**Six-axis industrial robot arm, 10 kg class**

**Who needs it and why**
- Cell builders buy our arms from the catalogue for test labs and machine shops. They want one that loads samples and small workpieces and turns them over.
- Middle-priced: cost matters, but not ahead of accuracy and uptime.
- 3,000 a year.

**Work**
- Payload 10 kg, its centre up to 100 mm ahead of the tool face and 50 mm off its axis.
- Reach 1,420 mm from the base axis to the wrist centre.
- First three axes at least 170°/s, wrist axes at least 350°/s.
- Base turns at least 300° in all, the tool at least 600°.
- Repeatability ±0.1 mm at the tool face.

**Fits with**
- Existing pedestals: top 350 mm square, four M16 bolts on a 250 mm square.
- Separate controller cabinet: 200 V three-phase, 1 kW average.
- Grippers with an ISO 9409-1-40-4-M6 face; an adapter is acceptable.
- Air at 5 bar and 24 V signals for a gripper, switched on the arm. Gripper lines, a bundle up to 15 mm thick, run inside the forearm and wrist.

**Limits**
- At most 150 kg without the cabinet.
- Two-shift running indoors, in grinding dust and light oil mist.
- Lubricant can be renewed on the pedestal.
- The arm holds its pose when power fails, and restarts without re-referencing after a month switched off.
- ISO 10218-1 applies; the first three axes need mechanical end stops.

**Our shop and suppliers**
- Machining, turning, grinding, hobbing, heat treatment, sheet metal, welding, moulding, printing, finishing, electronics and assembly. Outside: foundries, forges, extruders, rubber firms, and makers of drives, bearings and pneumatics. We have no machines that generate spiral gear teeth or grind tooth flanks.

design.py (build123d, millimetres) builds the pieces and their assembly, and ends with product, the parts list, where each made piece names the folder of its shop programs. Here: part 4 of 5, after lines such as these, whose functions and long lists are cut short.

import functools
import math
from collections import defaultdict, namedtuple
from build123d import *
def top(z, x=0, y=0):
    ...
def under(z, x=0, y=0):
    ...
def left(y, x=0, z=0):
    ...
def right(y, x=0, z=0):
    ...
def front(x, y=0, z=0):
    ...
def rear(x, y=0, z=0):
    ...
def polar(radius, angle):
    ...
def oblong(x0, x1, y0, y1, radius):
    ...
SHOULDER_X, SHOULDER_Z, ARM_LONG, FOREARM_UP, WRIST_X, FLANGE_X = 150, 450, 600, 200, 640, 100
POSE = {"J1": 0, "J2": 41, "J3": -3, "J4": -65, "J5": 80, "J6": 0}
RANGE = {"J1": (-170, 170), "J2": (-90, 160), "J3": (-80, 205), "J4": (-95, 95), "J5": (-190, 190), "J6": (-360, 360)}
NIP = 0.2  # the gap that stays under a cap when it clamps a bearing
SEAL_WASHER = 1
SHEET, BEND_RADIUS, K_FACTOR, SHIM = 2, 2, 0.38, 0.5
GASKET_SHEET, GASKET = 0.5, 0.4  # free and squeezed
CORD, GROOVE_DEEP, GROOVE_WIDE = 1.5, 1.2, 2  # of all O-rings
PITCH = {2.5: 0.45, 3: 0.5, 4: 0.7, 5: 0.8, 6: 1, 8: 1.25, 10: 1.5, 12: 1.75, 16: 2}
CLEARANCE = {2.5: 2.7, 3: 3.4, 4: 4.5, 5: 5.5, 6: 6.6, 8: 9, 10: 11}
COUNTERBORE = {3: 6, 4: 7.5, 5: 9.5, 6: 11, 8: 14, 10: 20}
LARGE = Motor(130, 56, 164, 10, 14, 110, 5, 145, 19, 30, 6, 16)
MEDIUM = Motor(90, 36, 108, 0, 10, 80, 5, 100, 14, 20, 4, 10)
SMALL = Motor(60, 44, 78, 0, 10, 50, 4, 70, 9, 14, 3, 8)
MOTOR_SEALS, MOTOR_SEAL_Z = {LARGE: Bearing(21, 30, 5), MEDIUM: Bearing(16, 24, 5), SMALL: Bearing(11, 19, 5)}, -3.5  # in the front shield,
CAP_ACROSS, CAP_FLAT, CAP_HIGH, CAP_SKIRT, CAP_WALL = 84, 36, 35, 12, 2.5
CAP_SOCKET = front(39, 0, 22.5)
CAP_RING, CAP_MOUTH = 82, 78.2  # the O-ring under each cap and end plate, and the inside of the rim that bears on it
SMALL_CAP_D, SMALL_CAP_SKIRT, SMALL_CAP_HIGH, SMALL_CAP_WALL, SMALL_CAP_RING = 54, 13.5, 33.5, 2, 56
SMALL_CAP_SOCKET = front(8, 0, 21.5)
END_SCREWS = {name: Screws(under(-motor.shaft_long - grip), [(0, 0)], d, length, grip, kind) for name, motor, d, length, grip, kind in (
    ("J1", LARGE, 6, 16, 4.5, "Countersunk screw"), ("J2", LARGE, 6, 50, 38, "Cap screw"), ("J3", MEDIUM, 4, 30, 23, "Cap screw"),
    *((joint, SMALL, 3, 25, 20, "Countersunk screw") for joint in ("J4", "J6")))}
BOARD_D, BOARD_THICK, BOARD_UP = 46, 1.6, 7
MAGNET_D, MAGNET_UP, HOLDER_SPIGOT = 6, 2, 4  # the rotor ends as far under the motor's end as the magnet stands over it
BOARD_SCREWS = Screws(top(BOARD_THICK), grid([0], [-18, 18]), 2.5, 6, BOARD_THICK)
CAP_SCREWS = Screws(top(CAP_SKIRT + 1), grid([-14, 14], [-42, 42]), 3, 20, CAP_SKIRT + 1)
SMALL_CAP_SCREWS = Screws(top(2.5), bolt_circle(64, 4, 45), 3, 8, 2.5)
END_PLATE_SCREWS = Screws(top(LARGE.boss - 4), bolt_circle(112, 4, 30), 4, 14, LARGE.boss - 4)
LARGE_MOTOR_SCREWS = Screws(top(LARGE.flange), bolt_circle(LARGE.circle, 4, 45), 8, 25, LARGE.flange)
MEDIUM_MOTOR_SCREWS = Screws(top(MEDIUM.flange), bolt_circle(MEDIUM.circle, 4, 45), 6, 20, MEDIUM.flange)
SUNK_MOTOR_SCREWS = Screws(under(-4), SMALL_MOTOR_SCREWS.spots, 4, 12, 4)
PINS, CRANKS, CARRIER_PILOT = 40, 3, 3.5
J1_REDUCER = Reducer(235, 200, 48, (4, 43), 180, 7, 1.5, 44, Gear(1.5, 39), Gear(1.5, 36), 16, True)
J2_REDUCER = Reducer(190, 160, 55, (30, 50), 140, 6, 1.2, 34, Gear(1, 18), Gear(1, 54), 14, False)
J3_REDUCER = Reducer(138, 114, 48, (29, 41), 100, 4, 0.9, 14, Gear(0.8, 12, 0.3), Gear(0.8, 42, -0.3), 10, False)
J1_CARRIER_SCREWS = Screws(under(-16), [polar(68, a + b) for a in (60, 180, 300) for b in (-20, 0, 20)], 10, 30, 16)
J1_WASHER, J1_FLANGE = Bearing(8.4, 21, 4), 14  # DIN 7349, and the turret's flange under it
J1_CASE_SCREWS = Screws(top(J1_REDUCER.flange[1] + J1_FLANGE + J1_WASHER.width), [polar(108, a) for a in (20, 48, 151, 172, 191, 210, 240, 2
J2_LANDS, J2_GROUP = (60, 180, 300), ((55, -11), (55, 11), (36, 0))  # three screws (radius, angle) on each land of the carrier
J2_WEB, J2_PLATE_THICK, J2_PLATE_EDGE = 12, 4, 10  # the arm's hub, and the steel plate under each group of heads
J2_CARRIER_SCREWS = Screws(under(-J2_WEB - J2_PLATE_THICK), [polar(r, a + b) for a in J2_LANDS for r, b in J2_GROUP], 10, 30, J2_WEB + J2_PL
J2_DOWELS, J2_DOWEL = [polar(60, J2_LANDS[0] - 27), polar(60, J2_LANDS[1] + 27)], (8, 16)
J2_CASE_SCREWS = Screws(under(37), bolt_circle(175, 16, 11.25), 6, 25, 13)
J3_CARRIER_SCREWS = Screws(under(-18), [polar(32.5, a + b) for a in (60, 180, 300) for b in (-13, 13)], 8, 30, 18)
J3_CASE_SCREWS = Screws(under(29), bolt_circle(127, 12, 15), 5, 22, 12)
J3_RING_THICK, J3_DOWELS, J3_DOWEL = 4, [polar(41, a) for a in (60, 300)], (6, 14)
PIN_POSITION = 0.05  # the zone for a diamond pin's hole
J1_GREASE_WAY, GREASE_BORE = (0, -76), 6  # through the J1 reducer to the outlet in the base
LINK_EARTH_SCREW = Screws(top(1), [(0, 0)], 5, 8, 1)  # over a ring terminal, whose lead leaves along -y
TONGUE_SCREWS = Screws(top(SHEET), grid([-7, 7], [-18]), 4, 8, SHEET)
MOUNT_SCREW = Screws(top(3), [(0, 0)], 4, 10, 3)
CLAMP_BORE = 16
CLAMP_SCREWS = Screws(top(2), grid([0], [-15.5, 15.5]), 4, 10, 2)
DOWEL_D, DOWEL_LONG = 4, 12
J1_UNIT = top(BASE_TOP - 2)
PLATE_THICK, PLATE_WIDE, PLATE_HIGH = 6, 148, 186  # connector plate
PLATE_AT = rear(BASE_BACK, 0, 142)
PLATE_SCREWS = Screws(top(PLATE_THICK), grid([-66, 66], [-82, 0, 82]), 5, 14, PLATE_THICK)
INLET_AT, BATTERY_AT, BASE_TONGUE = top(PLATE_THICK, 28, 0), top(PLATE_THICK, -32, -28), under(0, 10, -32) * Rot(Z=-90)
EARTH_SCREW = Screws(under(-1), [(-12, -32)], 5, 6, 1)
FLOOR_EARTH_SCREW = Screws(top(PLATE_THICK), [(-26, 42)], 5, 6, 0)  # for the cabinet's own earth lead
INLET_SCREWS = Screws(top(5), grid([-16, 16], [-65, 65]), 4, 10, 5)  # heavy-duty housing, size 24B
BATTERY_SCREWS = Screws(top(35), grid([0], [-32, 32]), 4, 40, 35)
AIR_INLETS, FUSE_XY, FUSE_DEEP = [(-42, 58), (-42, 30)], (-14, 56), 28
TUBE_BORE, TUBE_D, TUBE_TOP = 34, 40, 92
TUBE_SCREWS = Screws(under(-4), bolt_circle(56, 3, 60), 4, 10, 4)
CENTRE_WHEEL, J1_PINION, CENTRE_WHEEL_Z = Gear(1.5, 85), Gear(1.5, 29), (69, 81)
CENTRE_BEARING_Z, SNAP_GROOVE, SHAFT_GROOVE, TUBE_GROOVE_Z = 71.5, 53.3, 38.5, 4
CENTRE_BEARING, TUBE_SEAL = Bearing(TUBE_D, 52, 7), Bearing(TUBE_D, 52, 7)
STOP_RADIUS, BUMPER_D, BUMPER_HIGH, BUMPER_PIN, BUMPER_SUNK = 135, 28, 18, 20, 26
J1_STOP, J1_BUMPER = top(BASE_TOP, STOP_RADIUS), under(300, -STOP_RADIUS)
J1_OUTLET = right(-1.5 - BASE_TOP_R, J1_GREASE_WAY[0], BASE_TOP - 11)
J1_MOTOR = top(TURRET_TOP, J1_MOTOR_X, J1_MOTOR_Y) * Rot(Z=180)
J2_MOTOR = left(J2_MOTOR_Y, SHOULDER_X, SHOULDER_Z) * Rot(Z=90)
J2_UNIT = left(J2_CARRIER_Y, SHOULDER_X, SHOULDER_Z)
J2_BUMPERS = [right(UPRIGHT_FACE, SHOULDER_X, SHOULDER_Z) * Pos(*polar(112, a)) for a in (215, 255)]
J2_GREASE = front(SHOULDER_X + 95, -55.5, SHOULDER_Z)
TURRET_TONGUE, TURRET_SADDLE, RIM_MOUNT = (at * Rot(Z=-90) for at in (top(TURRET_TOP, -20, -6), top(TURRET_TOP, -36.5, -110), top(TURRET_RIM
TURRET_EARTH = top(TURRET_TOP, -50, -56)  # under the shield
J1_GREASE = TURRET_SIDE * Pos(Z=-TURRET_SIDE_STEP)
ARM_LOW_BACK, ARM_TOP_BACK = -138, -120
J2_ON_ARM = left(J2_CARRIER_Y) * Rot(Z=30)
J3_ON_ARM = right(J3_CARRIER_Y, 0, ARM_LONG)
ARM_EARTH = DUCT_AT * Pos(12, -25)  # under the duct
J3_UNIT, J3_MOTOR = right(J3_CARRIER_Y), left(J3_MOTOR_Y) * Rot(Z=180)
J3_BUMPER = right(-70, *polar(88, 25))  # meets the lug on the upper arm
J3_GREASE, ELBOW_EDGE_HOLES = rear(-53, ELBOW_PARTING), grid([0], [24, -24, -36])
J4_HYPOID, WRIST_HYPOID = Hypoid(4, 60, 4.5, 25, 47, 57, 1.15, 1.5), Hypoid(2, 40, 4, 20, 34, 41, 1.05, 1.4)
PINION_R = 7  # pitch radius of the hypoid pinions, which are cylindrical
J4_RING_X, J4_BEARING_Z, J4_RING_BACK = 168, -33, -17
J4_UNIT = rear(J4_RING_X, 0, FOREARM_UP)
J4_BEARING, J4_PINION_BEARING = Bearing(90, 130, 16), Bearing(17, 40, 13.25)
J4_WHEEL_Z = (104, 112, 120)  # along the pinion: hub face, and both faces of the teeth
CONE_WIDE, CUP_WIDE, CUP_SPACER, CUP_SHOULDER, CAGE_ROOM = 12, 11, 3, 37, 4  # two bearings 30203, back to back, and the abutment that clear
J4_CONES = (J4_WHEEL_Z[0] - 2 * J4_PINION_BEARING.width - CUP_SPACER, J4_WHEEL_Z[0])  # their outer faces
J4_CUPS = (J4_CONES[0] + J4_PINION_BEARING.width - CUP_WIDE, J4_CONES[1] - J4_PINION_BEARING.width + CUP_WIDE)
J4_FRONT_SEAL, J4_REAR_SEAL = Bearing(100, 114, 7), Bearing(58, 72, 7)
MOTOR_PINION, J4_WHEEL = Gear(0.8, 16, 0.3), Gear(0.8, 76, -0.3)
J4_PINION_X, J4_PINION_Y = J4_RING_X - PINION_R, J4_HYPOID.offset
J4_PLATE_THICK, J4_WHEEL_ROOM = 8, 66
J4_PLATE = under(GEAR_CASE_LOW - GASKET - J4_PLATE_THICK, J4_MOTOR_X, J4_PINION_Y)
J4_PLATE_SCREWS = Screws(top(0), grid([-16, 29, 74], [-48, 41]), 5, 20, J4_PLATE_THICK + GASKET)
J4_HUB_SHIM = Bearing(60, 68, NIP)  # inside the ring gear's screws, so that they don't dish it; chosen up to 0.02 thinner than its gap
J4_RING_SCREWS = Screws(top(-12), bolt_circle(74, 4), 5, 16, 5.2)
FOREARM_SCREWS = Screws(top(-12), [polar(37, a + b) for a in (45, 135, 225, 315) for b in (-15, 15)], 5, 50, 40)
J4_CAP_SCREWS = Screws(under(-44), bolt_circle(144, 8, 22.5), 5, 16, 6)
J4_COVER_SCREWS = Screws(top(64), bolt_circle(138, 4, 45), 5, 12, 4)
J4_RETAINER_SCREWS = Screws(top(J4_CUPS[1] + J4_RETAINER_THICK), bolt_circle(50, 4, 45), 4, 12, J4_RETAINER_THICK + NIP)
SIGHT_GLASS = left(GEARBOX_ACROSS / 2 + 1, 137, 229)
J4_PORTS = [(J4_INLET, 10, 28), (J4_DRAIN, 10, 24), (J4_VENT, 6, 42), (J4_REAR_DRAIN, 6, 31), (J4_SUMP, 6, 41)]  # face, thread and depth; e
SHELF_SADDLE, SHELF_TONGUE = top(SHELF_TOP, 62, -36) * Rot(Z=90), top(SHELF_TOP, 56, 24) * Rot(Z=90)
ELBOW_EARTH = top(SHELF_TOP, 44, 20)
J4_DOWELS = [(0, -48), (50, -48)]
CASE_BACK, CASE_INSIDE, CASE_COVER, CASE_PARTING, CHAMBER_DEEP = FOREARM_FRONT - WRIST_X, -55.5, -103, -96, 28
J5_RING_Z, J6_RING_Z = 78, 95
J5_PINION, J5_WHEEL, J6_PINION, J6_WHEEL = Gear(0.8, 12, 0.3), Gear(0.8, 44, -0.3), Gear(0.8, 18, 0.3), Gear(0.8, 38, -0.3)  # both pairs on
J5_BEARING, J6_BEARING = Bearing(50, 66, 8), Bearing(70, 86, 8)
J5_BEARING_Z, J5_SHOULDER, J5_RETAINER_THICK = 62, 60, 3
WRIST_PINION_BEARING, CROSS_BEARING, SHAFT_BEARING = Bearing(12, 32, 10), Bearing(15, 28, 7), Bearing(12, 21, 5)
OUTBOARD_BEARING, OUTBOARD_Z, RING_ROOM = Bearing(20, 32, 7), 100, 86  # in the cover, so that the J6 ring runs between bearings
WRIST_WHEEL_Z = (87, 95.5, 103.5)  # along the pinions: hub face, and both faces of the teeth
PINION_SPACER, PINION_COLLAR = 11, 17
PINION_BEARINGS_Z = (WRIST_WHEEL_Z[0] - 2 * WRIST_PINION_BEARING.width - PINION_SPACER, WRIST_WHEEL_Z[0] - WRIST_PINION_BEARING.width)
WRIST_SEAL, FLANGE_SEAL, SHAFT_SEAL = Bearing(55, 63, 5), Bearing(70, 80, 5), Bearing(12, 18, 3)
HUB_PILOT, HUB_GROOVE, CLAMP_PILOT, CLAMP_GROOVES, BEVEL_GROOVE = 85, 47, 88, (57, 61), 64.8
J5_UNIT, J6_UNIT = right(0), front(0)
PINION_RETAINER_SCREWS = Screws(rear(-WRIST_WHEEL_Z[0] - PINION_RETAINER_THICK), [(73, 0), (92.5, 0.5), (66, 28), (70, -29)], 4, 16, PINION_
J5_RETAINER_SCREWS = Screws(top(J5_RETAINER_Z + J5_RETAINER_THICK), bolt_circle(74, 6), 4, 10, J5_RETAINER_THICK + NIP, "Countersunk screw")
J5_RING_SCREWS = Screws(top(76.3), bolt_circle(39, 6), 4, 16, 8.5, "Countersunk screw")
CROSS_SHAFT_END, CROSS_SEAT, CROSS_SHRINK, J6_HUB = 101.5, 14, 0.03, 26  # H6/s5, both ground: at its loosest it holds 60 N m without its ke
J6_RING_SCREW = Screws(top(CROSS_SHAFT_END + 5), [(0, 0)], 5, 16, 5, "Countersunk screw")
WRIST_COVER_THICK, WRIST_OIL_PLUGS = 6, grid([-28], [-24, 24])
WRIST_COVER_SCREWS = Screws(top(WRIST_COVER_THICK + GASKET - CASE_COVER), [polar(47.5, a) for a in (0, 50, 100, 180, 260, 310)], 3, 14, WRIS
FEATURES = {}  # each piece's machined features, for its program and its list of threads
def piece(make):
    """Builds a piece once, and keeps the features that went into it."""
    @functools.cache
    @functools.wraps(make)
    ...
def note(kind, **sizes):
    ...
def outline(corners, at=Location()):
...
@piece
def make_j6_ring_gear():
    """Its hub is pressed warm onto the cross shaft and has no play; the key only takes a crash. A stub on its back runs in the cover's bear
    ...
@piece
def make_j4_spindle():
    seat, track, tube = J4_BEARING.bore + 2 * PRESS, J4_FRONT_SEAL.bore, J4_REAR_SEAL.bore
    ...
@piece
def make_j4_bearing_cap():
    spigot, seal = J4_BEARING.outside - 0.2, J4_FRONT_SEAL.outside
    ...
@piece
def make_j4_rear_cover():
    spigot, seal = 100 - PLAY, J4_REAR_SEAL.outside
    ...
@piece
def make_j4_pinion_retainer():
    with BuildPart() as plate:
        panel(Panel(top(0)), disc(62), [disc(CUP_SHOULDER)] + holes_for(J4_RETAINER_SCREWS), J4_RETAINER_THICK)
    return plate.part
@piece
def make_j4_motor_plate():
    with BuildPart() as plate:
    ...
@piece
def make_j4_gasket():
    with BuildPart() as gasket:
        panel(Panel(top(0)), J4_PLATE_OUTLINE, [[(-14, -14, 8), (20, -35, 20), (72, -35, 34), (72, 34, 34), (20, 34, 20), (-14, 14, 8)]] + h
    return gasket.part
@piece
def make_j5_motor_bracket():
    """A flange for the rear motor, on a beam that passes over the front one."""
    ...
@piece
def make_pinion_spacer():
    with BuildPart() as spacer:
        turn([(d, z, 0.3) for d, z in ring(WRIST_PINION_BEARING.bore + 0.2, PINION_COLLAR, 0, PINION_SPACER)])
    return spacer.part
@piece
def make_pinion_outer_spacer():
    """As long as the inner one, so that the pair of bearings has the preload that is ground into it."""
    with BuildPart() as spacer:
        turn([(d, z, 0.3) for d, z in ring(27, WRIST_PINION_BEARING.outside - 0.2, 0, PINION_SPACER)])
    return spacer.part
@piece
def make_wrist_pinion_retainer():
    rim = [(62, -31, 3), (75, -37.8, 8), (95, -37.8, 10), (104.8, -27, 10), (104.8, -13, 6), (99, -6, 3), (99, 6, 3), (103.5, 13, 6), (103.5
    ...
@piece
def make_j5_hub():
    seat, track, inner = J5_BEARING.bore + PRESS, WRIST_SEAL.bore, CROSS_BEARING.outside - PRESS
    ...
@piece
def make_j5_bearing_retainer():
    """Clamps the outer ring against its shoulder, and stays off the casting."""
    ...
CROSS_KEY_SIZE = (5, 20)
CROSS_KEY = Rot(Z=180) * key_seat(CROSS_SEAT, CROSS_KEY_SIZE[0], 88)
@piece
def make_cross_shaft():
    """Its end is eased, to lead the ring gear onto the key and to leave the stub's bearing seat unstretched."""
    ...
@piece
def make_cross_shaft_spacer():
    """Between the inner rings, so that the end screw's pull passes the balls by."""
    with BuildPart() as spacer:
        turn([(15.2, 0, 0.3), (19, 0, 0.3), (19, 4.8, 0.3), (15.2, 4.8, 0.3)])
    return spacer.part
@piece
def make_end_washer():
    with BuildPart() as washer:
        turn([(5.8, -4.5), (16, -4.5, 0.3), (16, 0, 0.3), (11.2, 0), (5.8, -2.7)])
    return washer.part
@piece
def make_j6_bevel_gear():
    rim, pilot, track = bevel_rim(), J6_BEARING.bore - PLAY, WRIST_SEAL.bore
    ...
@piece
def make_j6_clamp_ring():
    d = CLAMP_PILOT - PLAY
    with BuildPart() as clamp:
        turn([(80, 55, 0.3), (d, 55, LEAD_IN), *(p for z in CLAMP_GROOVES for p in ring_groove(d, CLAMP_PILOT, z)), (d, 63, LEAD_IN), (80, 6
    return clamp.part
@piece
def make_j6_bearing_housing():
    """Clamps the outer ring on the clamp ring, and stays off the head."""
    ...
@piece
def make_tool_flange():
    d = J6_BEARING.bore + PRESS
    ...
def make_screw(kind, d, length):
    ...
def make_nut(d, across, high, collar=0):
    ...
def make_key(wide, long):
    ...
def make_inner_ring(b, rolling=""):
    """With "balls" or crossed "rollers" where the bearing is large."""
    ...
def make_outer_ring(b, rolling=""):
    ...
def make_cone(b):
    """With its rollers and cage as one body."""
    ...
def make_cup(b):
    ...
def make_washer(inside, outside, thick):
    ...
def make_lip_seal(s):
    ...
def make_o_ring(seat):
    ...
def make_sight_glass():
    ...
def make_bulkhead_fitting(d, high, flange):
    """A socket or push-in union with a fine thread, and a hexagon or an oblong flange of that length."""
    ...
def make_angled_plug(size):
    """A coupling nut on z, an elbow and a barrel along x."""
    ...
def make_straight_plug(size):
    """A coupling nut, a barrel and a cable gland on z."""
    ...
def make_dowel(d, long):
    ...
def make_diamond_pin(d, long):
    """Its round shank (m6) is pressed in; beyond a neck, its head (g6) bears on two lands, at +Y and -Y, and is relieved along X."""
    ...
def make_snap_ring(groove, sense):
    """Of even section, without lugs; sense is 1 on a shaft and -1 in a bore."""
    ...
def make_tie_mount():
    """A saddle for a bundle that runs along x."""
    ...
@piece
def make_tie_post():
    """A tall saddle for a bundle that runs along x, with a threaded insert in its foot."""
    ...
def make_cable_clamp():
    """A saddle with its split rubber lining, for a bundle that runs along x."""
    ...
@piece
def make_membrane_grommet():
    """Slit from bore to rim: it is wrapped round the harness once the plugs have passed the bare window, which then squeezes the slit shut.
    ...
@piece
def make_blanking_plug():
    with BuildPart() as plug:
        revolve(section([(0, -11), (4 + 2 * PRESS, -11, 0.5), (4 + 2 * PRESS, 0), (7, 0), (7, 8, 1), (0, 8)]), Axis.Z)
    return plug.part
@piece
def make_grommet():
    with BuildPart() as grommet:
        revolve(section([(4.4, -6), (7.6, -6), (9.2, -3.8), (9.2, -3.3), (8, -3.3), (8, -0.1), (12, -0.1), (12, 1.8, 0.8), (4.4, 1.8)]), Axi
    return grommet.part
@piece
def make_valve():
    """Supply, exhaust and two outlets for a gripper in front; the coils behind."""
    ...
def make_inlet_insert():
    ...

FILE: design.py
@piece
def make_power_inlet():
    with BuildPart() as inlet:
        extrude(outline(oblong(-21.5, 21.5, -70, 70, 4)), INLET_SCREWS.grip)
        extrude(outline(oblong(-21.5, 21.5, -60, 60, 5)), 29)
        with GridLocations(1, 80, 1, 2):  # pegs for the locking levers
            add(rod(6, -26, 26, front(0, 0, 16)))
        extrude(outline(oblong(-17, 17, -55, 55, 3)), 29, mode=Mode.SUBTRACT)
        extrude(outline(oblong(-18, 18, -56, 56, 3), top(29)), -8, mode=Mode.SUBTRACT)
        drill(INLET_SCREWS.seat, INLET_SCREWS.spots, CLEARANCE[4], 5, "flat")
    return inlet.part

CELLS = [left(-25.2 * side, x, z) * Rot(X=90 - 90 * side) for x, z, side in ((-7.6, 10.1, 1), (7.6, 10.1, -1), (-7.6, 24.7, -1), (7.6, 24.7, 1))]


@piece
def make_battery_box():
    with BuildPart() as box:
        extrude(outline(oblong(-18, 18, -38, 38, 4)), 32)
        extrude(outline(oblong(-15.1, 15.1, -25.3, 25.3, 0), top(2.8)), 32, mode=Mode.SUBTRACT)
        drill(top(32), BATTERY_SCREWS.spots, CLEARANCE[4], 32)
    return box.part


@piece
def make_battery_lid():
    with BuildPart() as lid:
        extrude(outline(oblong(-18, 18, -38, 38, 4), top(32)), 3)
        drill(top(35), BATTERY_SCREWS.spots, CLEARANCE[4], 3)
    return lid.part


@piece
def make_fuse_holder():
    with BuildPart() as holder:
        revolve(section([(0, -FUSE_DEEP), (10, -FUSE_DEEP), (10, -14), (12, -14, 0.5), (12, 0), (22, 0), (22, 16, 2), (0, 16)]), Axis.Z)
        note("thread", d=12, z0=-14, z1=0, pitch=1)
    return holder.part


@piece
def make_cell():
    with BuildPart() as cell:
        revolve(section([(0, 0), (14.3, 0, 0.4), (14.3, 49.1, 0.4), (5.1, 49.1), (5.1, 50.3), (0, 50.3)]), Axis.Z)
    return cell.part


@piece
def make_oil_plug(d):
    with BuildPart() as plug:
        revolve(section([(0, -0.8 * d), (d, -0.8 * d, 0.6), (d, 0), (1.4 * d, 0), (1.4 * d, 0.3 * d, 0.4), (0, 0.3 * d)]), Axis.Z)
        extrude(outline(hexagon(d / 2), top(0.3 * d)), -d / 2, mode=Mode.SUBTRACT)
        note("thread", d=d, z0=-0.8 * d, z1=0)
    return plug.part


@piece
def make_taper_plug():
    """It seals in its thread, and needs no face."""
    with BuildPart() as plug:
        revolve(section([(0, -8), (10, -8, 0.6), (10, 0, 0.4), (0, 0)]), Axis.Z)
        extrude(outline(hexagon(5)), -4, mode=Mode.SUBTRACT)
        note("thread", d=10, z0=-8, z1=0)
    return plug.part


# ======== Parts list ========
SHAPES, PIECES, PLACES, BODIES = {}, {}, defaultdict(list), defaultdict(list)
JOINS, JOINTS, LOOPS, COUPLES, DRIVES = [], [], [], [], []
FITTED = {}  # the copies and places that the wiring refers to
YELLOW, GREY, BLACK, RED = "#f2cd13 paint", "#55575a paint", "#1b1b1c paint", "#d5303a plastic"
CAST, BAR, STEEL, GEAR_STEEL, SHEET_STEEL = "aluminium A356", "aluminium 6061-T6", "steel C45", "case-hardening steel 16MnCr5", "steel DC01"
MADE = [
    ("cast iron", GREY, ["Base"]),
    (CAST, YELLOW, ["Turret", "Upper arm", "Elbow housing", "Forearm", "Wrist case", "Wrist head"]),
    ("aluminium A380", YELLOW, ["Forearm cover"]),
    (BAR, YELLOW, ["J4 bearing cap", "J4 rear cover", "J4 motor plate", "Wrist cover"]),
    (BAR, "aluminium", ["J5 motor bracket"]),
    (GEAR_STEEL, "steel", ["J1 input gear", "J2 input gear", "J3 input gear", "Centre gear", "Motor pinion", "J6 motor pinion", "J5 drive shaft", "J4 wheel", "J5 wheel", "J6 wheel",
                           "J4 hypoid pinion", "Wrist hypoid pinion", "J4 ring gear", "J5 ring gear", "J6 ring gear", "Cross shaft", "J6 bevel gear"]),
    (STEEL, "steel", ["Cable tube", "J4 spindle", "J5 hub", "Pinion spacer", "Pinion outer spacer", "Cross shaft spacer", "End washer", "J3 clamp ring", "J5 bearing retainer", "J6 clamp ring"]),
    (STEEL, "blackened steel", ["J6 bearing housing", "Tool flange"]),
    ("alloy steel 42CrMo4", "blackened steel", ["Stop pin", "Bumper pin", "J2 clamp plate"]),
    ("brass C360", "brass", ["Magnet holder"]),
    (SHEET_STEEL, YELLOW, ["Cable shield", "Cable duct", "Motor guard"]),
    (SHEET_STEEL, "steel", ["J4 pinion retainer"]),
    ("mild steel S235", "steel", ["Wrist pinion retainer"]),
    (SHEET_STEEL, "zinc steel", ["Cable bracket"]),
    ("mild steel S235", GREY, ["Connector plate"]),
    ("PA6-GF30", RED, ["Encoder cap", "Small encoder cap", "Motor end plate"]),
    ("ABS", "#c4c0b6 plastic", ["Valve box", "Valve box lid"]),
    ("rubber NBR", "black rubber", ["Bumper", "J4 gasket", "Forearm gasket", "Wrist gasket"]),
    ("foam", "black rubber", ["Forearm end seal"]),
    ("FR4", "green plastic", ["Encoder board"]),
]
# name, rated and peak torque in N m, top speed in rpm, grams of frame, stator, rotor, bearing, brake and brake disc
MOTORS = {LARGE: ("Large", 8, 32, 4000, (2400, 4200, 2350, 100, 2100, 140)), MEDIUM: ("Medium", 2, 7.8, 5000, (870, 1200, 650, 35, 600, 50)),
          SMALL: ("Small", 0.65, 2.5, 5000, (450, 280, 145, 15, 115, 15))}
# rated and peak torque in N m, grams of case, carrier, crank, disc and a main bearing's ring
REDUCERS = {J1_REDUCER: (490, 1225, (5500, 4500, 235, 1200, 135)), J2_REDUCER: (600, 1500, (3000, 2250, 215, 950, 105)),
            J3_REDUCER: (245, 612, (1170, 1150, 80, 370, 75))}
HYPOID_EFFICIENCY = 0.7
WRIST_LIMITS = {"J4": (32, 80), "J5": (33, 60), "J6": (20, 40)}  # rated and peak torque in N m that pinions, bearings and keys bear


def threads_of(shape):
    threads = []
    for f in FEATURES[id(shape)]:
        if f["kind"] == "thread":
            at = f.get("at", Location())
            threads.append({"male": f.get("male", True), "d": f["d"], "pitch": f.get("pitch") or PITCH[f["d"]], "from": spot(at, z=f["z1"]), "to": spot(at, z=f["z0"])})
        if f["kind"] == "tap":
            threads += [{"male": False, "d": f["d"], "pitch": PITCH[f["d"]], "from": spot(f["at"], x, y), "to": spot(f["at"], x, y, -f["deep"])} for x, y in f["spots"]]
    return threads


def spot(at, x=0, y=0, z=0):
    return list((at * Pos(x, y, z)).position)


def list_made_pieces():
    for material, finish, names in MADE:
        for name in names:
            folder = name.lower().replace(" ", "_")
            SHAPES[name], PIECES[name] = globals()["make_" + folder](), {"folder": folder, "material": material, "finish": finish}


def bought(name, shape, what, **words):
    SHAPES[name], PIECES[name] = shape, {"bought": what, **words}
    if threads_of(shape):
        PIECES[name]["threads"] = threads_of(shape)
    return name


def copies(name):
    return [at * SHAPES[name] for at in PLACES[name]]


# ======== Fitting ========
def put(name, body, at, pressed_to=None):
    """Places a copy on a body, and gives its name."""
    PLACES[name].append(at)
    BODIES[body].append(copy := f"{name}-{len(PLACES[name])}")
    if pressed_to:
        JOINS.append([copy, pressed_to, "press"])
    return copy


def step(what, at, travel, **words):
    """What comes in along the z of a place; from -z if the travel is negative."""
    return {"put": [what] if isinstance(what, str) else what, "from": list(way(at) * math.copysign(1, travel)), "travel": abs(travel), **words}


def group(name, steps, at, travel, **words):
    return [{"group": name, "steps": steps}, step("@" + name, at, travel, **words)]


def screw(kind, d, length):
    # Machine screws are of grade 12.9, set in thread locker, which also seals the tapped holes that open into a gear room; it is not drawn
    standard = {"Cap screw": "ISO4762 M", "Countersunk screw": "ISO10642 M", "Set screw": "ISO4026 M", "Tapping screw": "TAPPING "}[kind]
    return bought(f"{kind} {d}x{length}", make_screw(kind, d, length), f"{standard}{d}x{length}", finish="blackened steel")


def screwed(screws, body, frame):
    name = screw(screws.kind, screws.d, screws.length)
    return step([put(name, body, frame * screws.seat * Pos(*xy)) for xy in screws.spots], frame * screws.seat, screws.length + 2)


def sealed(screws, body, frame):
    """Steps for screws whose heads lie in oil, each on a bonded seal."""
    d, outside = screws.d, COUNTERBORE[screws.d] - 0.5
    name = bought(f"Sealing washer {d}", make_washer(d + 0.5, outside, SEAL_WASHER), f"bonded sealing washer M{d}, steel with an NBR lip, {outside:g} x {SEAL_WASHER}", material="steel", finish="zinc steel")
    return [step([put(name, body, frame * screws.seat * Pos(*xy, -SEAL_WASHER)) for xy in screws.spots], frame * screws.seat, 10), screwed(screws, body, frame)]


def plugged(body, at, d=10):
    name = bought(f"Oil plug {d}", make_oil_plug(d), f"hexagon socket screw plug with sealing ring, M{d}", material="steel", finish="blackened steel")
    return step(put(name, body, at), at, 12)


def keyed(body, seat, wide, long, along=0):
    """The step for a key, which comes `along` its shaft before it drops into its seat."""
    key = put(bought(f"Key {wide}x{long}", make_key(wide, long), f"parallel key DIN 6885 A {wide} x {wide} x {long}", material="steel"), body, seat)
    return {"put": [key], "path": [list(way(seat) * 0.7 * wide), list(way(seat, (0, along, 0)))]} if along else step(key, seat, 4)


def lock_nut(d, body, at, travel=11):
    return step(put(bought(f"Lock nut {d}", make_nut(d, d + 6, d / 2), f"ISO4035 M{d}x1"), body, at), at, travel)


def fitting(name, what, d, high, body, at, wall, finish="nickel", flange=0):
    """Steps for a bulkhead fitting and its lock nut."""
    copy = put(bought(name, make_bulkhead_fitting(d, high, flange), what, material="brass", finish=finish), body, at)
    return [step(copy, at, 14), lock_nut(d, body, at * under(-wall))]


def doweled(body, at, spots, seat):
    name = bought(f"Dowel {DOWEL_D}x{DOWEL_LONG}", make_dowel(DOWEL_D, DOWEL_LONG), f"ISO2338 {DOWEL_D}x{DOWEL_LONG}")
    return step([put(name, body, at * Pos(*xy, -DOWEL_LONG / 2), seat) for xy in spots], at, 10)


def clocked(body, at, spots, seat, d, long):
    # A pilot centres the two pieces, so these pins bear only round its axis
    name = bought(f"Diamond pin {d}x{long}", make_diamond_pin(d, long), f"diamond locating pin {d} x {long}, shank m6, head g6, hardened and ground", material="steel")
    return step([put(name, body, at * Pos(x, y, -long / 2) * Rot(Z=math.degrees(math.atan2(y, x))), seat) for x, y in spots], at, 10)


def pin_tolerances(at, reducer, spots):
    """The pins' holes are held to the seat and the pilot of a reducer's carrier, which are cut in the same set-up."""
    pilot = carrier_d(reducer) / 2
    return {"datums": [spot(at, pilot - 2), spot(at, pilot, 0, CARRIER_PILOT / 2)], "features": [{"at": spot(at, x, y, -3), "position": PIN_POSITION} for x, y in spots]}


def fit_tongue(name, body, at):
    FITTED[name] = put("Cable bracket", body, at), at
    return [step(FITTED[name][0], at, 10), screwed(TONGUE_SCREWS, body, at)]


def fit_mount(name, body, at):
    FITTED[name] = put(bought("Tie mount", make_tie_mount(), "screw-on cable tie mount, M4", material="PA6", finish="black plastic"), body, at), at
    return [step(FITTED[name][0], at, 10), screwed(MOUNT_SCREW, body, at)]


def fit_earth(body, at):
    """The step for the screw that holds a link's own earth lead on a bare, machined face."""
    fixing = screwed(LINK_EARTH_SCREW, body, at)
    FITTED[body + " earth"] = end(fixing["put"][0], "ring M5", at * right(0), row=list(way(at)))
    return fixing


def fit_clamp(name, body, at):
    what = f"two-hole steel saddle clamp with rubber lining, {CLAMP_BORE} mm"
    FITTED[name] = put(bought("Cable clamp", make_cable_clamp(), what, material="steel", finish="zinc steel", grams=14), body, at), at
    return [step(FITTED[name][0], at, 22), screwed(CLAMP_SCREWS, body, at)]


def fit_plug(name, size, poles, body, socket, at, coding=""):
    """A straight plug, or an angled one whose barrel points along the x of its place. M12 plugs of unlike coding don't mate."""
    power, coded = " power" * (coding in ("M", "S")), f" {coding}-coded" * bool(coding)
    form, make, out = ("angled", make_angled_plug, (1, 0, 0)) if size.long else ("straight", make_straight_plug, (0, 0, 1))
    kind = bought(f"Plug M{size.thread}{coded} {poles}-pole", make(size), f"{form} M{size.thread}{power}{coded} cable plug, {poles} poles, IP67", material="PA6", finish="black plastic")
    FITTED[name] = {"on": socket, "drawn": put(kind, body, at), "by": f"M{size.thread}{power} {poles}", "at": spot(at, size.long, 0, size.high), "out": list(way(at, out))}
    return step(FITTED[name]["drawn"], at, 9)


def o_ring(seat, body, at, travel=8):
    name = bought(f"O-ring {seat}", make_o_ring(seat), f"O-ring {seat - 3} x {CORD} NBR", material="rubber NBR", finish="black rubber")
    return step(put(name, body, at), at, travel)


def shim(inside, outside, body, at, travel, thick=SHIM):
    """The step for a shim, whose thickness is chosen to set a gear's backlash."""
    name = bought(f"Shim {inside}", make_washer(inside + 0.1, outside, thick), f"shim ring {inside} x {outside} x {thick}, from a graded set", material="steel")
    return step(put(name, body, at), at, travel)


def lip_seal(size, body, at, seat):
    """Places a seal whose open side is at z = 0."""
    what = f"slim rotary shaft seal {size.bore} x {size.outside} x {size.width} NBR"
    return put(bought(f"Lip seal {size.bore}", make_lip_seal(size), what, material="rubber NBR", finish="black rubber"), body, at, seat)


def bearing(size, what, at, shaft, housing, rolling=""):
    """Both rings of a bearing; shaft and housing are (body, copy or None)."""
    # Balls and rollers are drawn fast on the inner ring, and left out in the small bearings
    name = f"Bearing {size.bore}x{size.outside}"
    return [put(bought(f"{name} {side} ring", make(size, rolling), what, material="bearing steel 100Cr6"), body, at, seat)
            for side, make, (body, seat) in (("inner", make_inner_ring, shaft), ("outer", make_outer_ring, housing))]


def crossed_rollers(size, at, shaft, housing):
    return bearing(size, f"crossed roller bearing {size.bore} x {size.outside} x {size.width}", at, shaft, housing, "rollers")


def tapered_pair(at, shaft, housing):
    """The J4 pinion's bearings, whose two spacers come ground to set their preload."""
    b, what, parts = J4_PINION_BEARING, "matched pair of tapered roller bearings 30203/DB with spacers, 17 x 40", []
    near, far = at * top(J4_CONES[0]), at * under(J4_CONES[1])
    between = J4_CONES[1] - J4_CONES[0] - 2 * CONE_WIDE
    for name, shape, (body, seat), places in (
            ("cone", make_cone(b), shaft, (near, far)), ("cone spacer", make_washer(b.bore + 0.2, 23, between), (shaft[0], None), [near * Pos(Z=CONE_WIDE)]),
            ("cup", make_cup(b), housing, (near, far)), ("cup spacer", make_washer(33, b.outside - 0.2, CUP_SPACER), (housing[0], None), [near * Pos(Z=b.width)])):
        parts += [put(bought("Bearing 17x40 " + name, shape, what, material="bearing steel 100Cr6"), body, place, seat) for place in places]
    return parts


def axis(name, on, moves, at):
    JOINTS.append({"name": name, "type": "hinge", "on": on, "moves": moves, "at": spot(at), "axis": list(way(at)), "range": [end - POSE[name] for end in RANGE[name]]})


def geared(body, on, at, drive, ratio, between, **words):
    """A body that turns about the z of its place, `ratio` times as fast as another joint."""
    JOINTS.append({"name": body, "type": "hinge", "on": on, "moves": body, "at": spot(at), "axis": list(way(at))})
    COUPLES.append({"follows": body, "drive": drive, "ratio": ratio, "between": between, **words})


def bearing_of(at, other):
    """The direction in which a place sees another, as an angle about its z."""
    seen = (at.inverse() * other).position
    return math.degrees(math.atan2(seen.Y, seen.X))


def meshed(at, gear, wheel_at, wheel):
    """A gear's place, turned so that its teeth fall into a wheel's; and its turns for one of the wheel."""
    sense = round(way(at).dot(way(wheel_at)))
    turned = bearing_of(at, wheel_at) - (180 - sense * bearing_of(wheel_at, at) * wheel.teeth) / gear.teeth
    return at * Rot(Z=turned), -sense * wheel.teeth / gear.teeth


def fit_motor(joint, m, body, at, pinion, gear, wheel, orbit=0):
    """Bench steps for a motor with its encoder, cap and pinion. wheel: (body, copy, place, gear) of what the pinion drives;
    orbit: the turns of a planet's carrier for one of the planet."""
    size, rated, _, rpm, grams = MOTORS[m]
    what, spins = f"AC servo motor with brake and shaft oil seal, flange {m.side}, 200 V, {rated} N m, {rpm} rpm", joint + " rotor"
    shaft, ratio = meshed(at, gear, *wheel[2:])
    parts = [("frame", make_motor_frame, BLACK), ("stator", make_stator, "copper"), ("rotor", make_rotor, "steel"), ("bearing", make_motor_bearing, "steel"),
             ("brake", make_brake, "zinc steel"), ("brake disc", make_brake_disc, "blackened steel")]
    frame, stator, rotor, race, brake, lining = (bought(f"{size} motor {part}", make(m), what, finish=finish, grams=g, material="aluminium" if part == "frame" else "steel")
                                                 for (part, make, finish), g in zip(parts, grams))
    frame, rotor = put(frame, body, at), put(rotor, spins, shaft)
    unit = [frame, rotor, put(stator, body, at), put(brake, body, at), put(lining, spins, shaft), *(put(race, body, at * Pos(Z=z)) for z in (3, motor_layout(m)[4]))]
    seal = bought(f"{size} motor oil seal", make_lip_seal(MOTOR_SEALS[m]), what, material="rubber NBR", finish="black rubber")
    unit.append(put(seal, body, at * Pos(Z=MOTOR_SEAL_Z)))
    end = at * Pos(Z=m.length + m.boss)
    holder, magnet = put("Magnet holder", spins, end), put(bought("Encoder magnet", make_encoder_magnet(), "MAGNET 6x2.5"), spins, end * Pos(Z=MAGNET_UP))
    JOINS.extend([[holder, rotor, "glue"], [magnet, holder, "glue"]])
    board = put("Encoder board", body, end * Pos(Z=BOARD_UP))
    steps = [{"put": unit}, step(holder, at, 20), step(magnet, at, 10), step(board, at, 10), screwed(BOARD_SCREWS, body, end * Pos(Z=BOARD_UP)), o_ring(m.spigot, body, at * under(-2))]
    pinion = put(pinion, spins, shaft)
    FITTED[joint] = {"motor": m, "at": at, "body": body, "frame": frame, "board": board}
    if m is LARGE:
        plate = at * Pos(Z=m.length)
        steps += [o_ring(CAP_RING, body, plate * top(-GROOVE_DEEP / 2), 30), step(put("Motor end plate", body, plate), at, 30), screwed(END_PLATE_SCREWS, body, plate)]
    steps.append(o_ring(SMALL_CAP_RING if m is SMALL else CAP_RING, body, end * top(-GROOVE_DEEP / 2), 20))
    if m is SMALL:
        cap, mouth, wall, screws = "Small encoder cap", end * SMALL_CAP_SOCKET, SMALL_CAP_WALL, SMALL_CAP_SCREWS
    else:
        cap, mouth, wall, screws = "Encoder cap", end * CAP_SOCKET, CAP_WALL, CAP_SCREWS._replace(length=CAP_SCREWS.length + m.boss)
    socket = fitting("Encoder socket", "M12 panel socket with seal, X-coded, 8 poles", 12, 11, body, mouth, wall + 0.15, "black plastic", flange=26)
    socket[1] = {"put": socket[1]["put"], "path": [list(way(mouth) * -11), list(way(end) * -40)]}  # its nut comes through the cap's open side
    FITTED[joint] |= {"socket": socket[0]["put"][0], "mouth": mouth, "end": end}
    steps += [*group(joint + " cap", [{"put": [put(cap, body, end)]}, *socket], at, 40), screwed(screws, body, end),
              keyed(spins, shaft * motor_key(m), m.key, m.key_long), step(pinion, at, -m.shaft_long),
              screwed(END_SCREWS[joint], spins, shaft) if joint in END_SCREWS else step(put(screw("Set screw", 4, 4), spins, shaft * SET_SCREW), shaft * SET_SCREW, 7)]
    geared(spins, body, at, wheel[0], ratio + orbit, [pinion, wheel[1]])
    FITTED[joint]["by"] = [frame, rotor]
    return steps


def drive(joint, ratio, limits, efficiency=0.8):
    _, rated, peak, rpm, _ = MOTORS[FITTED[joint]["motor"]]
    rated, peak = (round(min(torque * ratio * efficiency, limit)) for torque, limit in zip((rated, peak), limits))
    DRIVES.append({"joint": joint, "by": FITTED[joint]["by"], "rated": rated, "peak": peak, "speed": 10 * math.floor(0.6 * rpm / ratio), "brake": True})


def fit_reducer(joint, r, case, carrier, sense):
    """Places a reducer; case and carrier are (body, place), and sense is 1 if the joint turns the carrier. Gives its bench steps and a crank as a wheel."""
    what = f"two-stage cycloidal reducer with output seal, {'hollow, ' * r.hollow}{r.outside} mm, {REDUCERS[r][0]} N m, ratio {reduction(r):.0f}"
    size, grams = main_bearing(r), REDUCERS[r][2]

    def part(name, shape, g, body, at, finish="steel"):
        return put(bought(f"{joint} reducer {name}", shape, what, material="steel", finish=finish, grams=g), body, at)

    unit = [part("case", make_reducer_case(r), grams[0], *case, BLACK), part("carrier", make_reducer_carrier(r), grams[1], *carrier)]
    for z in (10, r.length - 11):
        unit += [part("outer race", make_outer_ring(size, "balls"), grams[4], case[0], case[1] * Pos(Z=z)),
                 part("inner race", make_inner_ring(size, "balls"), grams[4], carrier[0], carrier[1] * Pos(Z=z))]
    throw = 90 - PINS * bearing_of(case[1], carrier[1] * Pos(1))
    cranks = [(f"{joint} crank {k + 1}", carrier[1] * Pos(*xy) * Rot(Z=throw)) for k, xy in enumerate(crank_spots(r))]
    cranks = [(body, part("crank", make_reducer_crank(r), grams[2], body, at), at, r.planet) for body, at in cranks]
    for body, copy, at, _ in cranks:
        geared(body, carrier[0], at, joint, -PINS * sense, [copy, unit[sense > 0]], unit=True)
        unit.append(copy)
    for k, (side, lying) in enumerate(((1, top(18.1)), (-1, under(18.5 + 2 * disc_thick(r))))):
        body, centre = f"{joint} disc {k + 1}", carrier[1] * Pos(*polar(side * r.eccentric, throw))
        unit.append(part("disc", make_reducer_disc(r), grams[3], body, centre * lying))
        # A disc rides on all three cranks and only orbits; it is hinged on the first
        geared(body, cranks[0][0], centre * Pos(*crank_spots(r)[0]), cranks[0][0], -1, [unit[-1], cranks[0][1]], unit=True)
    steps = [{"put": unit}, o_ring(r.body, case[0], case[1] * Pos(Z=r.flange[1] + 2))]
    return steps + ([] if r.hollow else [o_ring(carrier_d(r), carrier[0], carrier[1] * under(2))]), cranks[0]


def pinion_place(pair, mesh, turned):
    """Where a hypoid pinion lies when its ring, at `mesh`, has turned so far."""
    return mesh * Pos(0, -pair.offset, PINION_R) * Rot(Y=90) * Rot(Z=turned * pair.teeth / pair.starts)


def fit_wheel(name, body, at, heights):
    """Steps for the keyed wheel and the nut on a hypoid pinion."""
    nut = bought("Wheel nut", make_nut(8, 13, 6.8, 2.4), "ISO7040 M8")
    return [keyed(body, at * wheel_key(heights), 3, 10, 35), step(put(name, body, at), at, 30), step(put(nut, body, at * Pos(Z=heights[2])), at, 14)]


BASE = Rot(Z=90)
TURRET = BASE * Rot(Z=POSE["J1"])
ARM = TURRET * Pos(SHOULDER_X, 0, SHOULDER_Z) * Rot(Y=POSE["J2"])
ELBOW = ARM * Pos(Z=ARM_LONG) * Rot(Y=-POSE["J3"])
FOREARM = ELBOW * Pos(Z=FOREARM_UP) * Rot(X=POSE["J4"])
WRIST = FOREARM * Pos(WRIST_X)
HAND = WRIST * Rot(Y=POSE["J5"])
FLANGE = HAND * Rot(X=POSE["J6"])

def assemble_base():
    fixed, turning = BASE * J1_UNIT, TURRET * J1_UNIT
    base, turret = put("Base", "base", BASE), put("Turret", "turret", TURRET)
    axis("J1", "base", "turret", fixed)
    reducer, crank = fit_reducer("J1", J1_REDUCER, ("turret", turning), ("base", fixed), -1)
    tube = put("Cable tube", "base", fixed)
    sealed_tube = [{"put": [tube]}, o_ring(J1_REDUCER.bore, "base", fixed * top(TUBE_GROOVE_Z), TUBE_TOP)]
    centre_at, _ = meshed(fixed, J1_REDUCER.sun, *crank[2:])
    centre = put("Centre gear", "centre gear", centre_at)
    # The centre gear runs on the base's cable tube; its turns are counted against the turret, which carries its motor
    geared("centre gear", "turret", fixed, crank[0], -reduction(J1_REDUCER) / PINS, [centre, crank[1]])
    rings = bearing(CENTRE_BEARING, "ball bearing 6808 C3, 40 x 52 x 7", fixed * Pos(Z=CENTRE_BEARING_Z), ("base", None), ("centre gear", centre), "balls")
    springy, above = {"material": "spring steel", "finish": "blackened steel", "flexible": True}, fixed * Pos(Z=CENTRE_BEARING_Z + CENTRE_BEARING.width)
    clips = [put(bought("Circlip", make_snap_ring(SHAFT_GROOVE, 1), "circlip for shafts without lugs, snap ring SW 40 x 1.5", **springy), "base", above),
             put(bought("Snap ring", make_snap_ring(SNAP_GROOVE, -1), "circlip for bores, snap ring SB 52 x 1.5", **springy), "centre gear", above)]
    seal = lip_seal(TUBE_SEAL, "turret", TURRET * top(341), turret)
    motor = fit_motor("J1", LARGE, "turret", TURRET * J1_MOTOR, "J1 input gear", J1_PINION, ("centre gear", centre, centre_at, CENTRE_WHEEL))
    drive("J1", reduction(J1_REDUCER) * CENTRE_WHEEL.teeth / J1_PINION.teeth, REDUCERS[J1_REDUCER])
    washer = bought("Heavy washer 8", make_washer(*J1_WASHER), "heavy washer DIN 7349, 8.4 x 21 x 4, hardened to 300 HV", material="steel", finish="blackened steel")
    outlet = bought("Taper plug", make_taper_plug(), "hexagon socket pipe plug, M10 taper", material="steel", finish="blackened steel")
    return [{"put": [base]}, step(put(outlet, "base", BASE * J1_OUTLET), BASE * J1_OUTLET, 12), o_ring(GREASE_BORE + 5, "base", fixed * top(-GROOVE_DEEP / 2, *J1_GREASE_WAY)),
            *group("J1 reducer", [*reducer, *group("cable tube", sealed_tube, fixed, -100), screwed(TUBE_SCREWS, "base", fixed)], fixed, 30),
            screwed(J1_CARRIER_SCREWS, "base", fixed), step(centre, fixed, 50), step(rings, fixed, 25), step(clips, fixed, 18), step(put("Stop pin", "base", BASE * J1_STOP, base), fixed, 45),
            *group("turret", [{"put": [turret]}, step(seal, fixed, -50), *fit_bumper("turret", TURRET * J1_BUMPER, turret)], fixed, 60),
            step([put(washer, "turret", turning * J1_CASE_SCREWS.seat * Pos(*xy, -J1_WASHER.width)) for xy in J1_CASE_SCREWS.spots], fixed, 45),
            screwed(J1_CASE_SCREWS, "turret", turning), plugged("turret", TURRET * J1_GREASE), fit_earth("turret", TURRET * TURRET_EARTH),
            *fit_tongue("J1 top", "turret", TURRET * TURRET_TONGUE), *fit_mount("rim", "turret", TURRET * RIM_MOUNT),
            *group("J1 motor", motor, fixed, 45), screwed(LARGE_MOTOR_SCREWS, "turret", TURRET * J1_MOTOR)]


def fit_bumper(body, at, link):
    sleeved = [{"put": [put("Bumper pin", body, at, link)]}, step(put("Bumper", body, at), at, -50)]
    return group(f"bumper {len(PLACES['Bumper'])}", sleeved, at, BUMPER_SUNK + 4)


def assemble_connector_plate():
    at = BASE * PLATE_AT
    what = "heavy-duty bulkhead connector 24B with crimp insert, 108 contacts and leading earth, 10 A, 250 V"
    inlet = [put(bought("Power inlet", make_power_inlet(), what, material="aluminium", finish="grey paint"), "base", at * INLET_AT),
             put(bought("Inlet insert", make_inlet_insert(), what, material="PC", finish="grey plastic"), "base", at * INLET_AT)]
    holder = {"what": "panel battery holder with lid and contacts, 4 x AA", "material": "ABS", "finish": "black plastic"}
    cells = at * BATTERY_AT
    steps = [{"put": [put("Connector plate", "base", at)]}, step(inlet, at, 25), screwed(INLET_SCREWS, "base", at * INLET_AT),
             step(put(bought("Battery box", make_battery_box(), **holder), "base", cells), at, 10),
             *(step(put(bought("Cell", make_cell(), "CELL AA"), "base", cells * lying), at, 35) for lying in CELLS),
             step(put(bought("Battery lid", make_battery_lid(), **holder), "base", cells), at, 10), screwed(BATTERY_SCREWS, "base", cells)]
    for xy in AIR_INLETS:
        steps += air_fitting("base", at * top(PLATE_THICK, *xy), PLATE_THICK)
    fuse = bought("Fuse holder", make_fuse_holder(), "panel fuse holder with splash cap and fuse 5 x 20, 0.5 A", material="PA6", finish=RED)
    steps += [step(put(fuse, "base", at * top(PLATE_THICK, *FUSE_XY)), at, 30), lock_nut(12, "base", at * under(0, *FUSE_XY), 25)]
    steps += [*fit_tongue("base", "base", at * BASE_TONGUE), screwed(FLOOR_EARTH_SCREW, "base", at), screwed(EARTH_SCREW, "base", at)]
    FITTED["earth"] = steps[-1]["put"][0]
    return [*group("connector plate", steps, at, 100), screwed(PLATE_SCREWS, "base", at)]


def air_fitting(body, at, wall):
    return fitting("Air fitting", "push-in bulkhead union for 4 mm hose", 10, 14, body, at, wall)


def assemble_shoulder():
    fixed, turning = TURRET * J2_UNIT, ARM * J2_ON_ARM
    axis("J2", "turret", "upper arm", ARM * left(0))
    reducer, crank = fit_reducer("J2", J2_REDUCER, ("turret", fixed), ("upper arm", turning), 1)
    motor = fit_motor("J2", LARGE, "turret", TURRET * J2_MOTOR, "J2 input gear", J2_REDUCER.sun, crank, -1 / PINS)
    drive("J2", reduction(J2_REDUCER), REDUCERS[J2_REDUCER])
    arm, earth = put("Upper arm", "upper arm", ARM), fit_earth("upper arm", ARM * ARM_EARTH)
    return [*group("J2 reducer", reducer, fixed, -30), screwed(J2_CASE_SCREWS, "turret", fixed),
            *(s for at in J2_BUMPERS for s in fit_bumper("turret", TURRET * at, "Turret-1")), plugged("turret", TURRET * J2_GREASE, 6),
            *group("J2 motor", motor, fixed, 110), screwed(LARGE_MOTOR_SCREWS, "turret", TURRET * J2_MOTOR),
            *group("upper arm", [{"put": [arm]}, clocked("upper arm", turning, J2_DOWELS, arm, *J2_DOWEL)], fixed, -50),
            step([put("J2 clamp plate", "upper arm", turning * under(-J2_WEB) * Rot(Z=land)) for land in J2_LANDS], fixed, -20), screwed(J2_CARRIER_SCREWS, "upper arm", turning), earth,
            plugged("upper arm", ARM * right(ARM_LOW_BACK + 6)), plugged("upper arm", ARM * right(ARM_TOP_BACK, 0, ARM_LONG + 30))]


def assemble_elbow():
    fixed, turning = ELBOW * J4_UNIT, FOREARM * rear(J4_RING_X)
    housing = put("Elbow housing", "elbow", ELBOW)
    axis("J3", "upper arm", "elbow", ELBOW * right(0))
    axis("J4", "elbow", "forearm", FOREARM * front(0))
    spindle, wheel = put("J4 spindle", "forearm", turning), put("J4 ring gear", "forearm", turning * Rot(Z=-90))
    rollers = crossed_rollers(J4_BEARING, fixed * Pos(Z=J4_BEARING_Z), ("forearm", spindle), ("elbow", None))
    shaft, hypoid = pinion_place(J4_HYPOID, fixed * Rot(Z=-90), -POSE["J4"]), J4_HYPOID.teeth / J4_HYPOID.starts
    pinion = put("J4 hypoid pinion", "J4 pinion", shaft)
    geared("J4 pinion", "elbow", shaft, "J4", -hypoid, [pinion, wheel])
    tapered = tapered_pair(shaft, ("J4 pinion", pinion), ("elbow", housing))
    below = ELBOW * under(FOREARM_UP, J4_PINION_X, J4_PINION_Y)
    steps = [{"put": [housing]}, *group("J4 pinion", [{"put": [pinion]}, step(tapered, shaft, 60)], shaft, 110),
             step(put("J4 pinion retainer", "elbow", below * Pos(Z=J4_CUPS[1])), shaft, 40), screwed(J4_RETAINER_SCREWS, "elbow", below),
             *fit_wheel("J4 wheel", "J4 pinion", shaft, J4_WHEEL_Z)]
    cap, cover = put("J4 bearing cap", "elbow", fixed), put("J4 rear cover", "elbow", fixed)
    steps += [*group("J4 spindle", [{"put": [spindle]}, step(rollers, fixed, 110), shim(J4_BEARING.bore + 1, 102, "forearm", turning * top(J4_RING_BACK), 95),
                                    shim(J4_HUB_SHIM.bore, J4_HUB_SHIM.outside, "forearm", turning * top(J4_RING_BACK - NIP), 95, J4_HUB_SHIM.width),
                                    step(wheel, fixed, 95), screwed(J4_RING_SCREWS, "forearm", turning)], fixed, -115),
              *group("J4 cap", [{"put": [cap]}, o_ring(J4_BEARING.outside, "elbow", fixed * top(-36))], fixed, -25),
              screwed(J4_CAP_SCREWS, "elbow", fixed), step(lip_seal(J4_FRONT_SEAL, "elbow", fixed * under(-43), cap), fixed, -15)]
    plate = ELBOW * J4_PLATE
    motor = fit_motor("J4", SMALL, "elbow", plate * Rot(Z=-90), "Motor pinion", MOTOR_PINION, ("J4 pinion", "J4 wheel-1", shaft, J4_WHEEL))
    motor += [step(put("J4 motor plate", "elbow", plate), plate, -40), *sealed(SUNK_MOTOR_SCREWS, "elbow", plate)]
    glass = bought("Sight glass", make_sight_glass(), "oil sight glass M16", material="brass", finish="#6b4a2b plastic")
    steps += [*fit_tongue("J4 rear", "elbow", ELBOW * SHELF_TONGUE), fit_earth("elbow", ELBOW * ELBOW_EARTH), doweled("elbow", plate * Pos(Z=-J4_PLATE_THICK - GASKET), J4_DOWELS, housing),
              step(put("J4 gasket", "elbow", plate * Pos(Z=-J4_PLATE_THICK - GASKET)), plate, 20), *group("J4 motor", motor, plate, 40), screwed(J4_PLATE_SCREWS, "elbow", plate),
              step(put(glass, "elbow", ELBOW * SIGHT_GLASS), ELBOW * SIGHT_GLASS, 12), *(plugged("elbow", ELBOW * at, d) for at, d, _ in J4_PORTS)]
    unit = ELBOW * J3_UNIT
    steps += [clocked("elbow", unit, J3_DOWELS, housing, *J3_DOWEL), *fit_bumper("elbow", ELBOW * J3_BUMPER, housing), plugged("elbow", ELBOW * J3_GREASE)]
    reducer, crank = fit_reducer("J3", J3_REDUCER, ("upper arm", ARM * J3_ON_ARM), ("elbow", unit), 1)
    motor = fit_motor("J3", MEDIUM, "elbow", ELBOW * J3_MOTOR, "J3 input gear", J3_REDUCER.sun, crank)
    drive("J3", reduction(J3_REDUCER) - 1, REDUCERS[J3_REDUCER])
    drive("J4", hypoid * J4_WHEEL.teeth / MOTOR_PINION.teeth, WRIST_LIMITS["J4"], HYPOID_EFFICIENCY)
    return [*group("J3 reducer", reducer, unit, -20), screwed(J3_CASE_SCREWS, "upper arm", ARM * J3_ON_ARM),
            *group("elbow", steps, unit, -20), step(put("J3 clamp ring", "elbow", unit * Pos(Z=-J3_CARRIER_SCREWS.grip)), unit, -25), screwed(J3_CARRIER_SCREWS, "elbow", unit),
            *group("J3 motor", motor, unit, -60), screwed(MEDIUM_MOTOR_SCREWS, "elbow", ELBOW * J3_MOTOR),
            *group("forearm", assemble_forearm(), fixed, -20), screwed(FOREARM_SCREWS, "forearm", turning),
            *group("J4 rear cover", [{"put": [cover]}, o_ring(100, "elbow", fixed * under(56))], fixed, 25), screwed(J4_COVER_SCREWS, "elbow", fixed),
            step(lip_seal(J4_REAR_SEAL, "elbow", fixed * top(62), cover), fixed, 12)]


def assemble_wrist_case():
    """Bench steps for the gear case, and its two spur wheels."""
    fixed, turning, cross = WRIST * J5_UNIT, HAND * J5_UNIT, HAND * Rot(Y=POSE["J6"]) * J5_UNIT
    case, hub = put("Wrist case", "forearm", WRIST), put("J5 hub", "head", turning)
    shaft, spacer = put("Cross shaft", "cross shaft", cross), put("Cross shaft spacer", "cross shaft", cross * top(56))
    j5_mesh, j6_mesh = top(J5_RING_Z) * Rot(Z=180), under(J6_RING_Z) * Rot(Z=180)
    j5_ring, j6_ring = put("J5 ring gear", "head", turning * j5_mesh), put("J6 ring gear", "J6 ring", cross * j6_mesh)
    # The J6 ring is pressed, keyed and screwed fast to the cross shaft. It turns with both J5 and J6, so it has a hinge of its own, and that join is a loop
    JOINTS.append({"name": "J6 ring", "type": "hinge", "on": "forearm", "moves": "J6 ring", "at": spot(cross), "axis": list(way(cross))})
    LOOPS.append({"between": ["J6 ring", "cross shaft"], "at": spot(cross * CROSS_KEY), "axis": list(way(cross))})
    geared("cross shaft", "head", cross, "J6", -1, [shaft, "J6 bevel gear-1"])
    balls = [bearing(CROSS_BEARING, "BEARING 6902", turning * Pos(Z=z), ("cross shaft", shaft), ("head", hub)) for z in (49, 60.8)]
    steps = [{"put": [case]}, step(crossed_rollers(J5_BEARING, fixed * Pos(Z=J5_BEARING_Z), ("head", hub), ("forearm", case)), fixed, 50),
             step(put("J5 bearing retainer", "forearm", fixed), fixed, 45), screwed(J5_RETAINER_SCREWS, "forearm", fixed),
             step(lip_seal(WRIST_SEAL, "forearm", fixed * under(WRIST_SEAL.width - CASE_INSIDE), case), fixed, -10),
             *group("J5 hub", [{"put": [hub]}, step(balls[0], fixed, -14), step(spacer, fixed, 14), step(balls[1], fixed, 12),
                               o_ring(HUB_PILOT, "head", turning * under(HUB_GROOVE))], fixed, -40),
             shim(J5_BEARING.bore, 56, "head", turning * top(70), 40), step(j5_ring, fixed, 45), screwed(J5_RING_SCREWS, "head", turning),
             *group("cross shaft", [{"put": [shaft]}, shim(CROSS_BEARING.bore, 19, "cross shaft", cross * top(49 - SHIM), 50)], fixed, -55),
             shim(CROSS_SEAT, 20, "cross shaft", cross * top(67.8), 40), keyed("cross shaft", cross * CROSS_KEY, *CROSS_KEY_SIZE, 40),
             # The shaft stands on its bevel's face while the ring is pressed on, and the pinions follow, so that neither balls nor teeth take the push.
             step(j6_ring, fixed, 45), step(put("End washer", "cross shaft", cross * J6_RING_SCREW.seat), fixed, 10), screwed(J6_RING_SCREW, "cross shaft", cross)]
    hypoid, places = WRIST_HYPOID.teeth / WRIST_HYPOID.starts, []
    for joint, mesh, turned, driver, wheel in (("J5", j5_mesh, -POSE["J5"], "J5", j5_ring), ("J6", j6_mesh, POSE["J5"] + POSE["J6"], "J6 ring", j6_ring)):
        body, at = joint + " pinion", pinion_place(WRIST_HYPOID, fixed * mesh, turned)
        pinion = put("Wrist hypoid pinion", body, at)
        geared(body, "forearm", at, driver, -hypoid, [pinion, wheel])
        what = "angular contact ball bearing 7201 B, 12 x 32 x 10, matched back to back with light preload"
        near, far = (bearing(WRIST_PINION_BEARING, what, at * Pos(Z=z), (body, pinion), ("forearm", case)) for z in PINION_BEARINGS_Z)
        between = at * Pos(Z=PINION_BEARINGS_Z[1] - PINION_SPACER)
        spacers = [put("Pinion spacer", body, between), put("Pinion outer spacer", "forearm", between)]
        steps += group(body, [{"put": [pinion]}, step(near, at, 66), step(spacers, at, 60), step(far, at, 40)], at, 100,
                       lead=-WRIST_HYPOID.starts * WRIST_HYPOID.pitch)
        steps[-1]["at"] = spot(at)
        places.append(at)
    retainer = WRIST * rear(CASE_BACK + CHAMBER_DEEP)
    steps += [step(put("Wrist pinion retainer", "forearm", retainer), retainer, 35), screwed(PINION_RETAINER_SCREWS, "forearm", WRIST),
              *fit_wheel("J5 wheel", "J5 pinion", places[0], WRIST_WHEEL_Z), *fit_wheel("J6 wheel", "J6 pinion", places[1], WRIST_WHEEL_Z),
              step(bearing(OUTBOARD_BEARING, "BEARING 6804", fixed * Pos(Z=OUTBOARD_Z), ("J6 ring", j6_ring), ("forearm", None)), fixed, 12),
              step(put("Wrist gasket", "forearm", fixed * Pos(Z=-CASE_COVER)), fixed, 12), step(put("Wrist cover", "forearm", fixed), fixed, 12),
              screwed(WRIST_COVER_SCREWS, "forearm", fixed), *(plugged("forearm", fixed * WRIST_COVER_SCREWS.seat * Pos(*xy), 6) for xy in WRIST_OIL_PLUGS)]
    return steps, ("J5 pinion", "J5 wheel-1", places[0], J5_WHEEL), ("J6 pinion", "J6 wheel-1", places[1], J6_WHEEL)
